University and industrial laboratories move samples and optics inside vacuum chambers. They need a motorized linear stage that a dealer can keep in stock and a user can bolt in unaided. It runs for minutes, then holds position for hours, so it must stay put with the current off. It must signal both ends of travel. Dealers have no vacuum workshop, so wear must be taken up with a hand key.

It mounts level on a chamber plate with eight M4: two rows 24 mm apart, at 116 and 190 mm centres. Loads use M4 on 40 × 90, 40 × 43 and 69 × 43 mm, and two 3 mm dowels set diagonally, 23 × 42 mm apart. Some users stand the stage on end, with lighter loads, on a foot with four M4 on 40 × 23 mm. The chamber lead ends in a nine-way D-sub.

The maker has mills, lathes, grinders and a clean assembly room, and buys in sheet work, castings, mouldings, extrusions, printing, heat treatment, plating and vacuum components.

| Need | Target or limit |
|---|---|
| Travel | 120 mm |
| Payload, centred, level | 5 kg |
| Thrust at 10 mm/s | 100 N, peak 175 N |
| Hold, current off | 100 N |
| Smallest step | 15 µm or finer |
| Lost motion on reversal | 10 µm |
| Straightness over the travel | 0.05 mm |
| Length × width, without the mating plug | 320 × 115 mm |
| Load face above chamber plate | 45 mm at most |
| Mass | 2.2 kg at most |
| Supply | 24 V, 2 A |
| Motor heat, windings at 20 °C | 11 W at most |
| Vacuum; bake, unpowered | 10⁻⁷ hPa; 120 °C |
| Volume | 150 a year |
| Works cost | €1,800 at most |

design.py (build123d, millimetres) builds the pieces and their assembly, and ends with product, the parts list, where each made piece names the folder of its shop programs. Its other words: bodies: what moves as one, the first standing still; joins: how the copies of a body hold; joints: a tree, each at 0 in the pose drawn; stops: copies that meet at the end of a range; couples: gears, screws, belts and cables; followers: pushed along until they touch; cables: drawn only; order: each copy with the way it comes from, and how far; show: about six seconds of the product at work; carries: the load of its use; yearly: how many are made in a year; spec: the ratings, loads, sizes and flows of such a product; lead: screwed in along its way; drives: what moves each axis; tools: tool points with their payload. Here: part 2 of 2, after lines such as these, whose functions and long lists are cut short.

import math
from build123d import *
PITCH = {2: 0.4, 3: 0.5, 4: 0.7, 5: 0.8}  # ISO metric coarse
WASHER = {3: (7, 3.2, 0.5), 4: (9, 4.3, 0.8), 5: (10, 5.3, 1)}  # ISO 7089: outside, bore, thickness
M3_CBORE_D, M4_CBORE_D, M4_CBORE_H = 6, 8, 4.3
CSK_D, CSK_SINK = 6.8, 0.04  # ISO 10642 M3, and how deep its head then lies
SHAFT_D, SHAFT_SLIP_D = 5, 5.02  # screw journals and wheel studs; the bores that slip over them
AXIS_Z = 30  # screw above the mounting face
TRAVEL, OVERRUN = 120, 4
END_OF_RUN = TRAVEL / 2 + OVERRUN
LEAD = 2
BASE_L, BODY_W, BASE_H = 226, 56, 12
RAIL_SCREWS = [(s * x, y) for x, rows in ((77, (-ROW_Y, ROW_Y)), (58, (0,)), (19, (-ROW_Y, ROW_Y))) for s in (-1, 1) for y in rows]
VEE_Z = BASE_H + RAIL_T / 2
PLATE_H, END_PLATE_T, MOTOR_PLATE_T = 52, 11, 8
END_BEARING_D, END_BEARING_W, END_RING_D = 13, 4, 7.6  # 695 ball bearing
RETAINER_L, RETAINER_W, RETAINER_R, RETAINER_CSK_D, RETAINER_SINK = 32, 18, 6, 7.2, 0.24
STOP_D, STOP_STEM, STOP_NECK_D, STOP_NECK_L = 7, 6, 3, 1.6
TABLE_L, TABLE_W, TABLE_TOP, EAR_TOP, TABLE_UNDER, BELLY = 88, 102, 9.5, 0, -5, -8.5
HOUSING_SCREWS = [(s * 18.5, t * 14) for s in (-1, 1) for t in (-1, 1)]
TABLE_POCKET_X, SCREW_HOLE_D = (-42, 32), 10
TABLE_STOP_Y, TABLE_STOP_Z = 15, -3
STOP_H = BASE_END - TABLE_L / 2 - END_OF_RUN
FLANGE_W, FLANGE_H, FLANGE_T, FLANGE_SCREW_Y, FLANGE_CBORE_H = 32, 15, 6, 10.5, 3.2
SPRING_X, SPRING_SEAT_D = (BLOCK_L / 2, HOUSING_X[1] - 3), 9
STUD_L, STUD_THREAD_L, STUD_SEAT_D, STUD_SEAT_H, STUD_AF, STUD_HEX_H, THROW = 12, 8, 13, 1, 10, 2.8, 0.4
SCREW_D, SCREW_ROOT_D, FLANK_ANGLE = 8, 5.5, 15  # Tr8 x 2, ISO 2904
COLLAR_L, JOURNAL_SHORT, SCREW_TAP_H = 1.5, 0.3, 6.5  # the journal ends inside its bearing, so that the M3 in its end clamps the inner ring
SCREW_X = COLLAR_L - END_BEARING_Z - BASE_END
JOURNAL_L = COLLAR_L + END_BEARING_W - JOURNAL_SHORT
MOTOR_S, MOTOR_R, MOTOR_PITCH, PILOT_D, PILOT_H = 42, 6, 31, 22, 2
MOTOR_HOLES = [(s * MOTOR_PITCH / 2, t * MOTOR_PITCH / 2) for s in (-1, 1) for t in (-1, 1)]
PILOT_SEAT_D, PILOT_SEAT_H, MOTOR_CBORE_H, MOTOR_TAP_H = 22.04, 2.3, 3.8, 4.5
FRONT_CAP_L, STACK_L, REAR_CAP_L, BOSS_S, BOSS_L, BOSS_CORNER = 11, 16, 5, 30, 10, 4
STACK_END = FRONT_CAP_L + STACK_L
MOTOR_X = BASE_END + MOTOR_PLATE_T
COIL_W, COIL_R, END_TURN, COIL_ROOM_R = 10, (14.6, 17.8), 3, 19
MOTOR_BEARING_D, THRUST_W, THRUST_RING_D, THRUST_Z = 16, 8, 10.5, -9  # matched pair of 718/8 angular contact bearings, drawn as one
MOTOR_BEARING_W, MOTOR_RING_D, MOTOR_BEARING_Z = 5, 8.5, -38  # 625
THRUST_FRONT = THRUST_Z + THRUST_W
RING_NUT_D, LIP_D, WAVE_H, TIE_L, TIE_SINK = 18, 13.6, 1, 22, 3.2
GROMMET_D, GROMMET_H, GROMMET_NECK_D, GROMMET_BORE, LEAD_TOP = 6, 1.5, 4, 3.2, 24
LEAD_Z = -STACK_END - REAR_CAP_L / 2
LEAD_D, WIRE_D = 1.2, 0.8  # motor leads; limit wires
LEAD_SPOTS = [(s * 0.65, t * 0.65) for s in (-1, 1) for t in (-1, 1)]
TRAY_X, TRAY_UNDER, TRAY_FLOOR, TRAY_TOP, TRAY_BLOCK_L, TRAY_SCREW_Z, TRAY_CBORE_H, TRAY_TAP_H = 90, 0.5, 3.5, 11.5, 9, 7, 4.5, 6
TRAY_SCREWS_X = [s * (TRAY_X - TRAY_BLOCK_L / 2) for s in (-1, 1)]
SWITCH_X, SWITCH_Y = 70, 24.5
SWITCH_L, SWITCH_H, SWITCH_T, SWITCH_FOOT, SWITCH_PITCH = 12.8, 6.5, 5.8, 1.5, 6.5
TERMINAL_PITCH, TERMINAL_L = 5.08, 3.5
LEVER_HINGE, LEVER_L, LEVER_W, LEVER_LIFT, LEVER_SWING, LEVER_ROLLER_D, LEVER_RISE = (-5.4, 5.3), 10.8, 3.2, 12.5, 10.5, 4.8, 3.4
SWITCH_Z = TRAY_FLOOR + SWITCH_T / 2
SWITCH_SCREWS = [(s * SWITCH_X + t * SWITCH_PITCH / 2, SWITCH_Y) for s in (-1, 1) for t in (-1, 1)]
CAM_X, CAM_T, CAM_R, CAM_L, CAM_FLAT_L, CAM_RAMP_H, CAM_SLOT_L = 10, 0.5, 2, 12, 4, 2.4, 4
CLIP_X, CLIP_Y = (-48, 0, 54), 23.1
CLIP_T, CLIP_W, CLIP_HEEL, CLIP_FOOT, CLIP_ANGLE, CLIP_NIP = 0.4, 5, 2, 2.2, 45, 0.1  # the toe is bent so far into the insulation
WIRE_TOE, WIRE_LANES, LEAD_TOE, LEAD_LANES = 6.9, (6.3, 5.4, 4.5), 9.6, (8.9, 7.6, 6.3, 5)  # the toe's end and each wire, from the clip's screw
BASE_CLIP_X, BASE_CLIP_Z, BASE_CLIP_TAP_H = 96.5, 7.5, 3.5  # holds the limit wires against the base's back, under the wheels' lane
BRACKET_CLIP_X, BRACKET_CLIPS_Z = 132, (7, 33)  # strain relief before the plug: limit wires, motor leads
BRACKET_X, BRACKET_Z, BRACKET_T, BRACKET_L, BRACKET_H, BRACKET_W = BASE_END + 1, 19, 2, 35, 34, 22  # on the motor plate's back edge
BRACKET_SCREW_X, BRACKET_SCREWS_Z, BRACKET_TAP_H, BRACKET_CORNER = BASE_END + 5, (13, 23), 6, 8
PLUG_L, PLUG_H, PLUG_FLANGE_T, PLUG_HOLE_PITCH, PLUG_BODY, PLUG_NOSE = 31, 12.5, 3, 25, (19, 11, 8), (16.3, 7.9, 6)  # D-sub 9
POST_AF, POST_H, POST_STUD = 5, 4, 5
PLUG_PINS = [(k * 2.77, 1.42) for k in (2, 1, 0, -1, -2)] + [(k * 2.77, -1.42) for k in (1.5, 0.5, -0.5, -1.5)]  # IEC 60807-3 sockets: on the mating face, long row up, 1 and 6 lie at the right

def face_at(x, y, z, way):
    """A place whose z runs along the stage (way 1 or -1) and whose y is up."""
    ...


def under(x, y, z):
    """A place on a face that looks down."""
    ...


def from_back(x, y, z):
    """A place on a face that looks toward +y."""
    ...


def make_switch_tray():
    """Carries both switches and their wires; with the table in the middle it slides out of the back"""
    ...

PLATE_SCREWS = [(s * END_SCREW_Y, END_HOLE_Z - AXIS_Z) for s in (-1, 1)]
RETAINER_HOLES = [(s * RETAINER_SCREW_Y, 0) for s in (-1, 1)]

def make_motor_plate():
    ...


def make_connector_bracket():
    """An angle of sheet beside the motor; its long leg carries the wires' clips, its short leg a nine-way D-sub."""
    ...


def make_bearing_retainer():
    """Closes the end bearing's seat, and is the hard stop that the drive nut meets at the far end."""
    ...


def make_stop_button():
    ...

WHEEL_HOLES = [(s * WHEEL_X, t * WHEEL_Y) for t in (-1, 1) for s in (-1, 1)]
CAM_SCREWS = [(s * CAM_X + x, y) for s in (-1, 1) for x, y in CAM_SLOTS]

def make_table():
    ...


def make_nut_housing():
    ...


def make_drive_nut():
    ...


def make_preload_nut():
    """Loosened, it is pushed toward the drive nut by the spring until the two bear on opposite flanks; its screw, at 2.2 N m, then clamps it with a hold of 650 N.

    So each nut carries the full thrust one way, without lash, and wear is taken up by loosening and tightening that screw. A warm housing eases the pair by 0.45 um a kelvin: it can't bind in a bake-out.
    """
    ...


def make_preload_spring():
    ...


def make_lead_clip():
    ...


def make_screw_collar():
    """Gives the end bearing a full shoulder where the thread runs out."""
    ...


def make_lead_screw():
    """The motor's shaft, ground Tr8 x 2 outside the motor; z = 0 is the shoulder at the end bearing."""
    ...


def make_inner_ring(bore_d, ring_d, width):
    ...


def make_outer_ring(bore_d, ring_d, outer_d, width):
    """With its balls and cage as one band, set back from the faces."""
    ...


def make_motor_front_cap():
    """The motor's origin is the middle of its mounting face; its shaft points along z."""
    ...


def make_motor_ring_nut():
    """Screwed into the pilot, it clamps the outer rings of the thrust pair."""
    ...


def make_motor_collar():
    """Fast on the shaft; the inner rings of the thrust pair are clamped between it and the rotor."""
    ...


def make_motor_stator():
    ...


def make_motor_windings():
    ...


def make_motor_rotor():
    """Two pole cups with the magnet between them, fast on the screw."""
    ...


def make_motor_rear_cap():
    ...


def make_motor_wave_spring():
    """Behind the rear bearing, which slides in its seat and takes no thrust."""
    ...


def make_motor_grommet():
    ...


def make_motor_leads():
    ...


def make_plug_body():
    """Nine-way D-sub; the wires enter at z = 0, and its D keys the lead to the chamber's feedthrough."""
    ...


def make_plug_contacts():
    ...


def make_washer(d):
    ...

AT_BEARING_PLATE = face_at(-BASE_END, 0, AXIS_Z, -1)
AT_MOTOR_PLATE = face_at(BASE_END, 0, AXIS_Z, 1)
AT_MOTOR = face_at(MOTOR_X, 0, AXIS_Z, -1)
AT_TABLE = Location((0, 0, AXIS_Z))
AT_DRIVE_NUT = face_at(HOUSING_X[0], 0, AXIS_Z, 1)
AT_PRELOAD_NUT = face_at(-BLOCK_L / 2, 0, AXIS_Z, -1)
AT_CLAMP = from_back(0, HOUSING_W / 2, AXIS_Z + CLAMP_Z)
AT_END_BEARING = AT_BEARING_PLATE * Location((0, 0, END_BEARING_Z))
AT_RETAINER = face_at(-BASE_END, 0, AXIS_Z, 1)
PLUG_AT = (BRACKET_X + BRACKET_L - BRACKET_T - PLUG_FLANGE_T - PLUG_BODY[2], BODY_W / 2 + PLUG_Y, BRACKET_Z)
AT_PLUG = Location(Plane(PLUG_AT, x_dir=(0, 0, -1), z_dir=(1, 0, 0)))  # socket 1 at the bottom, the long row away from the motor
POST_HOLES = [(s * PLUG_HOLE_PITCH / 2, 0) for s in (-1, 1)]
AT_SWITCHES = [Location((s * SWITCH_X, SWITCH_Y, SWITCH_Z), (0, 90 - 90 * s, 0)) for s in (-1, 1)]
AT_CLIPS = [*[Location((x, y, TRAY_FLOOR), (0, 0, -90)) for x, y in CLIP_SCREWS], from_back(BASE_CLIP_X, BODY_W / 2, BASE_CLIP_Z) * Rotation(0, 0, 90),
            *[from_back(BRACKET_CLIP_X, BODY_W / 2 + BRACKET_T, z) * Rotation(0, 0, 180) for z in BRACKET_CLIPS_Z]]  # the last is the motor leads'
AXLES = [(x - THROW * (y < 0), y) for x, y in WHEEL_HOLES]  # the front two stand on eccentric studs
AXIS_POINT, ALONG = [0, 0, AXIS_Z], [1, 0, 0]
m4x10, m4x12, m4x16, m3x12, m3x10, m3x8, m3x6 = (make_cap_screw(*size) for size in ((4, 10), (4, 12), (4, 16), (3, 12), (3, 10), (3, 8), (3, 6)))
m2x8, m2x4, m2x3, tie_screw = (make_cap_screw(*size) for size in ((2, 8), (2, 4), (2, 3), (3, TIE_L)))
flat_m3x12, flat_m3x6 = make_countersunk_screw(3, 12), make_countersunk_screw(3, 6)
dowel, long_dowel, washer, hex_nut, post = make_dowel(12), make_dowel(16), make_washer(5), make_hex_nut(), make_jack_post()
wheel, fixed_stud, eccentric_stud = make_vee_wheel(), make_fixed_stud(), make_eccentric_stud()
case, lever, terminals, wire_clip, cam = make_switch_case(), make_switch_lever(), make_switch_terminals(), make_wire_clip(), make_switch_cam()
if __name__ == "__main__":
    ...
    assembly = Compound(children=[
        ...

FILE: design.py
        *[AT_BEARING_PLATE * Location((x, y, END_PLATE_T - M4_CBORE_H)) * m4x16 for x, y in PLATE_SCREWS],  # Bearing plate screw
        AT_END_BEARING * make_inner_ring(SHAFT_D, END_RING_D, END_BEARING_W),  # End bearing inner ring-1
        AT_END_BEARING * make_outer_ring(SHAFT_D, END_RING_D, END_BEARING_D, END_BEARING_W),  # End bearing outer ring-1
        AT_RETAINER * make_bearing_retainer(),  # Bearing retainer-1
        *[AT_RETAINER * Location((x, y, STOP_H - RETAINER_SINK)) * flat_m3x12 for x, y in RETAINER_HOLES],  # Retainer screw
        AT_MOTOR_PLATE * make_motor_plate(),  # Motor plate-1
        *[AT_MOTOR_PLATE * Location((x, y, MOTOR_PLATE_T - M4_CBORE_H)) * m4x12 for x, y in PLATE_SCREWS],  # Motor plate screw
        *[AT_MOTOR_PLATE * under(x, y, MOTOR_CBORE_H) * m3x8 for x, y in MOTOR_HOLES],  # Motor screw
        AT_MOTOR * make_motor_front_cap(),  # Motor front cap-1
        AT_MOTOR * make_motor_stator(),  # Motor stator-1
        AT_MOTOR * make_motor_windings(),  # Motor windings-1
        AT_MOTOR * make_motor_rotor(),  # Motor rotor-1
        AT_MOTOR * make_motor_rear_cap(),  # Motor rear cap-1
        AT_MOTOR * Location((0, 0, THRUST_Z)) * make_inner_ring(SCREW_D, THRUST_RING_D, THRUST_W),  # Thrust bearing inner ring-1
        AT_MOTOR * Location((0, 0, THRUST_Z)) * make_outer_ring(SCREW_D, THRUST_RING_D, MOTOR_BEARING_D, THRUST_W),  # Thrust bearing outer ring-1
        AT_MOTOR * Location((0, 0, THRUST_FRONT)) * make_motor_ring_nut(),  # Motor ring nut-1
        AT_MOTOR * make_motor_collar(),  # Motor collar-1
        AT_MOTOR * Location((0, 0, MOTOR_BEARING_Z)) * make_inner_ring(SHAFT_D, MOTOR_RING_D, MOTOR_BEARING_W),  # Motor bearing inner ring-1
        AT_MOTOR * Location((0, 0, MOTOR_BEARING_Z)) * make_outer_ring(SHAFT_D, MOTOR_RING_D, MOTOR_BEARING_D, MOTOR_BEARING_W),  # Motor bearing outer ring-1
        AT_MOTOR * Location((0, 0, MOTOR_BEARING_Z - WAVE_H)) * make_motor_wave_spring(),  # Motor wave spring-1
        *[AT_MOTOR * under(x, y, TIE_SINK - STACK_END - REAR_CAP_L) * tie_screw for x, y in MOTOR_HOLES],  # Motor tie screw
        Location((MOTOR_X - LEAD_Z, 0, AXIS_Z + MOTOR_S / 2)) * make_motor_grommet(),  # Motor grommet-1
        Location((MOTOR_X - LEAD_Z, 0, AXIS_Z + COIL_R[1])) * make_motor_leads(),  # Motor leads-1
        face_at(SCREW_X, 0, AXIS_Z, 1) * make_lead_screw(),  # Lead screw-1
        face_at(SCREW_X, 0, AXIS_Z, -1) * make_screw_collar(),  # Screw collar-1
        AT_END_BEARING * Location((0, 0, END_BEARING_W)) * make_washer(3),  # End washer-1
        AT_END_BEARING * Location((0, 0, END_BEARING_W + WASHER[3][2])) * m3x6,  # End screw-1
        AT_TABLE * make_table(),  # Table-1
        AT_TABLE * make_nut_housing(),  # Nut housing-1
        *[AT_TABLE * Location((x, y, TABLE_TOP - M4_CBORE_H)) * m4x12 for x, y in HOUSING_SCREWS],  # Housing screw
        AT_DRIVE_NUT * make_drive_nut(),  # Drive nut-1
        *[AT_DRIVE_NUT * under(s * FLANGE_SCREW_Y, 0, FLANGE_CBORE_H - FLANGE_T) * m3x10 for s in (-1, 1)],  # Flange screw
        face_at(SPRING_X[0], 0, AXIS_Z, 1) * make_preload_spring(),  # Preload spring-1
        AT_PRELOAD_NUT * make_preload_nut(),  # Preload nut-1
        AT_CLAMP * make_washer(4),  # Clamp washer-1
        AT_CLAMP * Location((0, 0, WASHER[4][2])) * m4x10,  # Clamp screw-1
        face_at(TABLE_L / 2, TABLE_STOP_Y, AXIS_Z + TABLE_STOP_Z, 1) * make_stop_button(),  # Stop button-1
        *[Location((x, y, VEE_Z)) * wheel for x, y in AXLES],  # Vee wheel
        *[Location((x, y, AXIS_Z + TABLE_UNDER)) * eccentric_stud for x, y in AXLES[:2]],  # Eccentric stud
        *[Location((x, y, AXIS_Z + TABLE_UNDER)) * fixed_stud for x, y in AXLES[2:]],  # Fixed stud
        *[Location((x, y, AXIS_Z + EAR_TOP)) * washer for x, y in WHEEL_HOLES],  # Axle washer
        *[Location((x, y, AXIS_Z + EAR_TOP + WASHER[5][2])) * hex_nut for x, y in WHEEL_HOLES],  # Axle nut
        *[Location((s * CAM_X, 0, AXIS_Z + TABLE_UNDER)) * cam for s in (-1, 1)],  # Switch cam
        *[under(x, y, AXIS_Z + TABLE_UNDER - CAM_T) * m2x4 for x, y in CAM_SCREWS],  # Cam screw
        Location((0, 0, 0)) * make_switch_tray(),  # Switch tray-1
        *[from_back(x, BODY_W / 2 - TRAY_CBORE_H, TRAY_SCREW_Z) * m3x12 for x in TRAY_SCREWS_X],  # Tray screw
        *[place * case for place in AT_SWITCHES],  # Limit switch case
        *[place * lever for place in AT_SWITCHES],  # Limit switch lever
        *[place * terminals for place in AT_SWITCHES],  # Limit switch terminals
        *[Location((x, y, TRAY_FLOOR + SWITCH_T)) * m2x8 for x, y in SWITCH_SCREWS],  # Switch screw
        *[place * wire_clip for place in AT_CLIPS[:-1]],  # Wire clip
        AT_CLIPS[-1] * make_lead_clip(),  # Lead clip-1
        *[place * Location((0, 0, CLIP_T)) * m2x3 for place in AT_CLIPS],  # Clip screw
        Location((BRACKET_X, BODY_W / 2, BRACKET_Z)) * make_connector_bracket(),  # Connector bracket-1
        *[from_back(BRACKET_SCREW_X, BODY_W / 2 + BRACKET_T - CSK_SINK, z) * flat_m3x6 for z in BRACKET_SCREWS_Z],  # Bracket screw
        AT_PLUG * make_plug_body(),  # Plug body-1
        AT_PLUG * make_plug_contacts(),  # Plug contacts-1
        *[AT_PLUG * Location((x, y, PLUG_BODY[2] + PLUG_FLANGE_T + BRACKET_T)) * post for x, y in POST_HOLES],  # Jack post
    ])


# ================================================================ product
def copies(name, *numbers):
    return [f"{name}-{k}" for k in numbers]


def all_of(name, count):
    return copies(name, *range(1, count + 1))


def put(names, way=None, travel=20):
    return {"put": names, "from": way, "travel": travel} if way else {"put": names}


def made(name, material, finish, **more):
    return {name: {"folder": name.lower().replace(" ", "_"), "material": material, "finish": finish, **more}}


def part_of(unit, material, finish, grams, **more):
    return {"bought": unit, "material": material, "finish": finish, "grams": grams, **more}


def fastener(size):
    return {"bought": size, "material": "stainless steel 316", "finish": "stainless steel"}


def vented(size):
    """Drilled along its axis, so that no blind hole traps air, and plated against galling."""
    return {**fastener(f"{size} vented, A4-80, silver coated"), "finish": "silver"}


def thread(male, d, pitch, start, end):
    return {"male": male, "d": d, "pitch": pitch, "from": list(start), "to": list(end)}


def wire(d, *points):
    return {"d": d, "finish": AMBER, "through": [["frame", list(at), list(way)] for at, way in points]}


PLUS_X, MINUS_X, PLUS_Y, PLUS_Z, MINUS_Z = [1, 0, 0], [-1, 0, 0], [0, 1, 0], [0, 0, 1], [0, 0, -1]
ALUMINIUM, STAINLESS, BRIGHT, BODY, AMBER = "aluminium 6061-T6", "stainless steel 303", "stainless steel", "nickel", "#c8701e plastic"
MOTOR = ("vacuum lead-screw stepper motor NEMA 17, 42 x 42, 1.8 deg, 1.4 A, 2.7 ohm, 0.44 N m, polyimide leads; its shaft a ground, carbon-coated screw Tr8 x 2, 240 long, "
         "with a 5 journal, in a preloaded angular contact pair for 700 N")
SWITCH = "vacuum subminiature microswitch with roller lever, 13 x 6, 1 A 30 V, 120 C"
PLUG = "vacuum D-sub connector, 9 sockets, PEEK with M3 inserts, crimp contacts 3 A"
END_BEARING = "ball bearing 695, 5 x 13 x 4, 440C, open, vacuum grease"
WHEEL = "V guide wheel 17 x 10.5, 70 deg, double row, preloaded, 440C, vacuum grease, 200 N radial, 100 N axial, on a concentric or eccentric M5 stud"
STUDS = [*all_of("Eccentric stud", 2), *all_of("Fixed stud", 2)]
MOTOR_FIXED = ["Motor front cap-1", "Motor ring nut-1", "Motor stator-1", "Motor windings-1", "Motor rear cap-1", "Motor wave spring-1", "Motor grommet-1", "Motor leads-1", "Motor bearing outer ring-1",
               "Thrust bearing outer ring-1", *all_of("Motor tie screw", 4)]
MOTOR_TURNING = ["Lead screw-1", "Motor rotor-1", "Motor collar-1", "Motor bearing inner ring-1", "Thrust bearing inner ring-1"]


def contact(pin, short=0):
    """Where a wire enters the plug, or so far short of it."""
    along, across = PLUG_PINS[pin - 1]
    return (PLUG_AT[0] - short, PLUG_AT[1] + across, PLUG_AT[2] - along), PLUS_X


def terminal(switch, side, way=-1):
    """A wire slanting off (way -1) or onto (way 1) a switch's common (side -1) or normally closed (side 1) terminal."""
    return (switch * (SWITCH_X + side * TERMINAL_PITCH), SWITCH_Y - SWITCH_FOOT - TERMINAL_L, SWITCH_Z), [1, 0.6 * way, way]


def lane(k, x):
    return (x, CLIP_Y - WIRE_LANES[k], TRAY_FLOOR + WIRE_D / 2), PLUS_X


def way_out(k):
    """Round the tray's block, along the back of the base under its clip, and up the bracket under the next to the plug."""
    exit_x, floor, back, low = TRAY_X - TRAY_BLOCK_L - 0.8 - 0.9 * k, TRAY_FLOOR + WIRE_D / 2, (BODY_W + WIRE_D) / 2, BASE_CLIP_Z - WIRE_LANES[k]
    up_x, pin = BRACKET_CLIP_X - WIRE_LANES[2 - k], (1, 6, 2)[k]
    return [((exit_x, SWITCH_Y - 1.5, floor), PLUS_Y), ((exit_x, BODY_W / 2 - 0.5, floor), PLUS_Y), ((TRAY_SCREWS_X[1] - 1, back + 3, low + 1), [1, 0, -0.2]),
            *[((BASE_CLIP_X + s * CLIP_W / 2, back, low), PLUS_X) for s in (-1, 1)], ((BRACKET_X - 1, back + BRACKET_T, low), PLUS_X), ((up_x - 3.5, back + BRACKET_T + 0.9 * k, BASE_CLIP_Z - WIRE_LANES[0]), PLUS_X),
            *[((up_x, back + BRACKET_T, BRACKET_CLIPS_Z[0] + s * CLIP_W / 2), PLUS_Z) for s in (-1, 1)], contact(pin, 1), contact(pin)]


def motor_lead(k):
    """Up from the motor in a bow, down behind it, and down the bracket under its clip to the plug."""
    (dx, dy), x, top, over = LEAD_SPOTS[k], MOTOR_X - LEAD_Z, AXIS_Z + LEAD_TOP, BRACKET_Z + BRACKET_H / 2 + 8
    pin, down = (4, 8, 9, 5)[k], (BRACKET_CLIP_X - LEAD_LANES[k], (BODY_W + LEAD_D) / 2 + BRACKET_T)
    return wire(LEAD_D, ((x + dx, dy, top), PLUS_Z), ((x + 1.5 + dx, dy, top + 8), [0.3, 0.1, 1]), ((x + 8.5, 6 + dy, top + 15 - dx), [1, 1, 0]), ((x + 14 - dx, 12 + dy, top + 2), [0, 0.1, -1]),
                ((x + 9 - dx, 21 + dy, top - 7), [-1, 1, -0.5]), ((x - 6, 29 + dy, over - dx), [-1, 0.2, 0]), ((down[0] + 6, down[1], over - dx), MINUS_X),
                *[((*down, BRACKET_CLIPS_Z[1] + s * CLIP_W / 2), MINUS_Z) for s in (1, -1)], contact(pin, 1), contact(pin))


product = {
    "name": "Motorized linear stage for vacuum, 120 mm travel",
    "yearly": 150,
    "pieces": {
        **made("Base", ALUMINIUM, BODY),
        **made("Vee rail", "stainless steel 420", "ground steel"),
        **made("Bearing plate", ALUMINIUM, BODY),
        **made("Motor plate", ALUMINIUM, BODY),
        **made("Table", ALUMINIUM, BODY, threads=[thread(False, 4, PITCH[4], (TABLE_L / 2, TABLE_STOP_Y, TABLE_STOP_Z), (TABLE_POCKET_X[1], TABLE_STOP_Y, TABLE_STOP_Z))]),
        **made("Nut housing", ALUMINIUM, BODY),
        **made("Drive nut", "phosphor bronze", "phosphor bronze"),
        **made("Preload nut", "phosphor bronze", "phosphor bronze"),
        **made("Preload spring", "stainless steel 304", BRIGHT),
        **made("Bearing retainer", "stainless steel 304", BRIGHT),
        **made("Screw collar", STAINLESS, BRIGHT),
        **made("Stop button", STAINLESS, BRIGHT, threads=[thread(True, 4, PITCH[4], (0, 0, -STOP_NECK_L), (0, 0, -STOP_STEM))]),
        **made("Switch tray", ALUMINIUM, BODY),
        **made("Switch cam", "stainless spring steel 301", BRIGHT),
        **made("Wire clip", "stainless steel 304", BRIGHT),
        **made("Lead clip", "stainless steel 304", BRIGHT),
        **made("Connector bracket", "stainless steel 304", BRIGHT),
        "Lead screw": part_of(MOTOR, "stainless steel 420", "#34384c paint", 83,
                              threads=[thread(False, 3, PITCH[3], (0, 0, -JOURNAL_L), (0, 0, SCREW_TAP_H - JOURNAL_L))]),
        "Motor front cap": part_of(MOTOR, "aluminium", BODY, 36, threads=[thread(False, 3, PITCH[3], (x, y, 0), (x, y, -MOTOR_TAP_H)) for x, y in MOTOR_HOLES]),
        "Motor stator": part_of(MOTOR, "laminated steel", "#3a3e42 paint", 92),
        "Motor windings": part_of(MOTOR, "copper", "copper", 28),
        "Motor rotor": part_of(MOTOR, "steel", "ground steel", 58),
        "Motor collar": part_of(MOTOR, "stainless steel", BRIGHT, 5.5),
        "Motor ring nut": part_of(MOTOR, "stainless steel", BRIGHT, 2.6),
        "Motor rear cap": part_of(MOTOR, "aluminium", BODY, 29),
        "Motor bearing inner ring": part_of(MOTOR, "stainless steel", BRIGHT, 1.4),
        "Motor bearing outer ring": part_of(MOTOR, "stainless steel", BRIGHT, 3.4),
        "Motor wave spring": part_of(MOTOR, "stainless steel", BRIGHT, 0.2),
        "Motor tie screw": part_of(MOTOR, "stainless steel", BRIGHT, 1.5),
        "Motor grommet": part_of(MOTOR, "PEEK", "#d9a85a plastic", 0.1),
        "Motor leads": part_of(MOTOR, "copper wire in polyimide", AMBER, 0.1),
        "Thrust bearing inner ring": part_of(MOTOR, "stainless steel", BRIGHT, 2.2),
        "Thrust bearing outer ring": part_of(MOTOR, "stainless steel", BRIGHT, 4.2),
        "End bearing inner ring": part_of(END_BEARING, "stainless steel", BRIGHT, 0.8),
        "End bearing outer ring": part_of(END_BEARING, "stainless steel", BRIGHT, 1.6),
        "Vee wheel": part_of(WHEEL, "hardened stainless steel", BRIGHT, 12),
        **{name: part_of(WHEEL, "stainless steel", BRIGHT, 8, threads=[thread(True, SHAFT_D, PITCH[5], (throw, 0, STUD_L - STUD_THREAD_L), (throw, 0, STUD_L))])
           for name, throw in (("Fixed stud", 0), ("Eccentric stud", THROW))},
        "Limit switch case": part_of(SWITCH, "PEEK", "#b5a580 plastic", 0.5),
        "Limit switch lever": part_of(SWITCH, "stainless steel 301", BRIGHT, 0.2),
        "Limit switch terminals": part_of(SWITCH, "phosphor bronze", "gold", 0.07),
        "Plug body": part_of(PLUG, "PEEK", "#b5a580 plastic", 4, threads=[thread(False, 3, PITCH[3], (x, y, PLUG_BODY[2] + PLUG_FLANGE_T), (x, y, PLUG_BODY[2])) for x, y in POST_HOLES]),
        "Jack post": part_of("D-sub jack post M3, 5 across flats, 4 high", "stainless steel", BRIGHT, 0.8, threads=[thread(True, 3, PITCH[3], (0, 0, 0), (0, 0, -POST_STUD))]),
        "Plug contacts": part_of(PLUG, "copper", "gold", 3),
        "Rail screw": vented("ISO4762 M4x12"),
        "Motor plate screw": vented("ISO4762 M4x12"),
        "Housing screw": vented("ISO4762 M4x12"),
        "Bearing plate screw": vented("ISO4762 M4x16"),
        "Motor screw": vented("ISO4762 M3x8"),
        "Flange screw": vented("ISO4762 M3x10"),
        "Tray screw": vented("ISO4762 M3x12"),
        "Switch screw": vented("ISO4762 M2x8"),
        "Cam screw": vented("ISO4762 M2x4"),
        "Clip screw": vented("ISO4762 M2x3"),
        "Retainer screw": vented("ISO10642 M3x12"),
        "Bracket screw": vented("ISO10642 M3x6"),
        "Clamp screw": vented("ISO4762 M4x10"),
        "End screw": vented("ISO4762 M3x6"),
        "Clamp washer": fastener("ISO7089 M4"),
        "End washer": fastener("ISO7089 M3"),
        "Axle nut": fastener("ISO4032 M5 silver coated"),
        "Axle washer": fastener("ISO7089 M5"),
        "Dowel": fastener("ISO2338 3x12"),
        "Long dowel": fastener("ISO2338 3x16"),
    },
    "bodies": {
        "frame": ["Base-1"],
        # The preload nut slides and the eccentric studs turn only while they are loosened: both go with the table here
        "carriage": ["Table-1", "Nut housing-1", "Drive nut-1", "Preload nut-1", "Preload spring-1", "Clamp washer-1", "Clamp screw-1", "Stop button-1", *all_of("Housing screw", 4), *all_of("Flange screw", 2),
                     *all_of("Switch cam", 2), *all_of("Cam screw", 4), *STUDS, *all_of("Axle washer", 4), *all_of("Axle nut", 4)],
        "screw": [*MOTOR_TURNING, "Screw collar-1", "End bearing inner ring-1", "End washer-1", "End screw-1"],
        **{f"wheel {k}": [f"Vee wheel-{k}"] for k in (1, 2, 3, 4)},
        **{f"lever {k}": [f"Limit switch lever-{k}"] for k in (1, 2)},
    },
    "joins": [[name, "Base-1", "press"] for name in all_of("Dowel", 4) + all_of("Long dowel", 2)],
    "joints": [
        {"name": "travel", "type": "slide", "on": "frame", "moves": "carriage", "at": [0, 0, VEE_Z], "axis": ALONG, "range": [-END_OF_RUN, END_OF_RUN]},
        {"name": "screw", "type": "hinge", "on": "frame", "moves": "screw", "at": AXIS_POINT, "axis": ALONG},
        *[{"name": f"wheel {k}", "type": "hinge", "on": "carriage", "moves": f"wheel {k}", "at": [x, y, VEE_Z], "axis": PLUS_Z} for k, (x, y) in enumerate(AXLES, 1)],
        *[{"name": f"limit {k}", "type": "hinge", "on": "frame", "moves": f"lever {k}", "at": [s * (SWITCH_X + LEVER_HINGE[0]), SWITCH_Y + LEVER_HINGE[1], SWITCH_Z], "axis": [0, 0, -s], "range": [0, LEVER_SWING]}
          for k, s in ((1, -1), (2, 1))],
    ],
    "stops": [{"joint": "travel", "at": -END_OF_RUN, "between": ["Drive nut-1", "Bearing retainer-1"]}, {"joint": "travel", "at": END_OF_RUN, "between": ["Stop button-1", "Motor plate-1"]}],
    "couples": [
        *[{"follows": "screw", "drive": "travel", "ratio": -360 / LEAD, "between": ["Lead screw-1", nut]} for nut in ("Drive nut-1", "Preload nut-1")],
        *[{"follows": f"wheel {k}", "drive": "travel", "between": [f"Vee wheel-{k}", "Vee rail-1"], "friction": True} for k in (1, 2, 3, 4)],
    ],
    "followers": [{"joint": f"limit {k}", "between": [f"Limit switch lever-{k}", f"Switch cam-{k}"], "toward": -1} for k in (1, 2)],
    # At 24 V the motor gives 0.36 N m at 300 rpm. With PFPE vacuum grease on the thread, 100 N takes 0.12 N m and 175 N takes 0.2; 10 um a full step.
    # The screw locks itself, so there is no brake. Stalled at 0.44 N m it pushes 480 N, which stops, nuts and the motor's thrust pair bear.
    "drives": [{"joint": "travel", "by": ["Motor stator-1", "Motor rotor-1"], "rated": 100, "peak": 175, "speed": 10}],
    "tools": [{"on": "Table-1", "at": [0, 0, AXIS_Z + TABLE_TOP], "payload_kg": 5}],
    "carries": [{"on": ["Table-1"], "newtons": 50}],
    # Supply: 24 V 2 A, chopper driver and controller stand outside the chamber; the emergency stop there cuts the driver's 24 V.
    # Motor: phase A on pins 4 and 5, phase B on pins 8 and 9, 1.4 A each, through four leads of 0.25 mm2.
    # Limits: normally closed, 24 V 10 mA; far end on pin 1, common on pin 6, motor end on pin 2. No wire moves with the table.
    "cables": [
        *[motor_lead(k) for k in range(4)],
        wire(WIRE_D, terminal(-1, 1), lane(0, 2 - SWITCH_X), *[lane(0, x) for x in CLIP_X], lane(0, SWITCH_X + 5), *way_out(0)),
        wire(WIRE_D, terminal(-1, -1), lane(1, 11 - SWITCH_X), *[lane(1, x) for x in CLIP_X], lane(1, SWITCH_X - 11), terminal(1, -1, 1)),
        wire(WIRE_D, terminal(1, -1), lane(1, SWITCH_X + 1), lane(1, SWITCH_X + 5), *way_out(1)),
        wire(WIRE_D, (terminal(1, 1)[0], [1, 0, -0.4]), *way_out(2)),
    ],
    "order": [
        put(["Base-1"]),
        put(copies("Dowel", 1, 2), PLUS_Z),
        put(["Vee rail-1"], PLUS_Z),
        put(all_of("Rail screw", len(RAIL_SCREWS)), PLUS_Z),  # with the rail pushed toward the back against both dowels
        put(copies("Dowel", 3, 4), PLUS_X),
        put(all_of("Long dowel", 2), MINUS_X),
        {"group": "carriage", "steps": [
            put(["Table-1"]),
            {"group": "nut", "steps": [put(["Nut housing-1"]), put(["Preload spring-1"], MINUS_X, 65), put(["Preload nut-1"], MINUS_Z), put(["Clamp washer-1"], PLUS_Y), put(["Clamp screw-1"], PLUS_Y),
                                       put(["Drive nut-1"], MINUS_X, 25), put(all_of("Flange screw", 2), MINUS_X)]},
            put(["@nut"], MINUS_Z, 25),
            put(all_of("Housing screw", 4), PLUS_Z),
            *[put([name, f"Vee wheel-{k}"], MINUS_Z) for k, name in enumerate(STUDS, 1)],
            put(all_of("Axle washer", 4), PLUS_Z),
            put(all_of("Axle nut", 4), PLUS_Z),
            put(["Stop button-1"], PLUS_X)]},
        {"group": "drive", "steps": [put(MOTOR_FIXED + MOTOR_TURNING), put(["Motor plate-1"], MINUS_X, 245), put(all_of("Motor screw", 4), MINUS_X),
                                     {**put(["@carriage"], MINUS_X, 175), "lead": LEAD, "at": AXIS_POINT}]},
        put(["@drive"], PLUS_X, 245),
        put(all_of("Motor plate screw", 2), PLUS_X),
        put(["Screw collar-1"], MINUS_X),
        {"group": "far end", "steps": [put(["Bearing plate-1"]), put(["End bearing inner ring-1", "End bearing outer ring-1"], PLUS_X), put(["Bearing retainer-1"], PLUS_X), put(all_of("Retainer screw", 2), PLUS_X)]},
        put(["@far end"], MINUS_X, 25),
        put(all_of("Bearing plate screw", 2), MINUS_X),
        put(["End washer-1"], MINUS_X),
        put(["End screw-1"], MINUS_X),
        # With the table at the motor end and the lug lying on its wall, both nuts find the screw's axis; then the flange screws, the housing screws and, last, the clamp screw are tightened
        # With the table at the far end the bearing plate's screws are eased and tightened again; both ends are set in turn until the screw runs within 0.02 of the rail's line
        {"group": "tray", "steps": [put(["Switch tray-1"]), *[put([f"Limit switch {part}-{k}" for part in ("case", "lever", "terminals")], PLUS_Z) for k in (1, 2)],
                                    put(all_of("Switch screw", 4), PLUS_Z), put(all_of("Wire clip", 3), PLUS_Z), put(all_of("Clip screw", 3), PLUS_Z)]},
        put(["@tray"], PLUS_Y, 40),
        put(all_of("Tray screw", 2), PLUS_Y),
        put(all_of("Switch cam", 2), PLUS_Y, 25),
        put(all_of("Cam screw", 4), MINUS_Z, 10),
        {"group": "connector", "steps": [put(["Connector bracket-1"]), put(["Plug body-1", "Plug contacts-1"], MINUS_X), put(all_of("Jack post", 2), PLUS_X)]},
        put(["@connector"], PLUS_Y, 25),
        put(all_of("Bracket screw", 2), PLUS_Y),
        put([*copies("Wire clip", 4, 5), "Lead clip-1"], PLUS_Y),
        put(copies("Clip screw", 4, 5, 6), PLUS_Y),
    ],
    "show": [{"move": {"travel": TRAVEL / 2 + 2}, "seconds": 1.5}, {"move": {"travel": -TRAVEL / 2 - 2}, "seconds": 3}, {"move": {"travel": 0}, "seconds": 1.5}],
    "spec": {"grams": 1900, "size": [287, TABLE_W, None], "volts": 24, "watts": 11, "mates": [["Motor plate-1", "NEMA 17"], ["Table-1", "M4"]],
             "loads": [{"on": "Table-1", "newtons": 100, "way": ALONG, "at": [0, 0, AXIS_Z + TABLE_TOP]}, {"joint": "travel", "newtons": 480},
                       {"on": "Connector bracket-1", "newtons": 100, "way": MINUS_X, "at": [BRACKET_X + BRACKET_L, PLUG_AT[1], BRACKET_Z]}]},
}
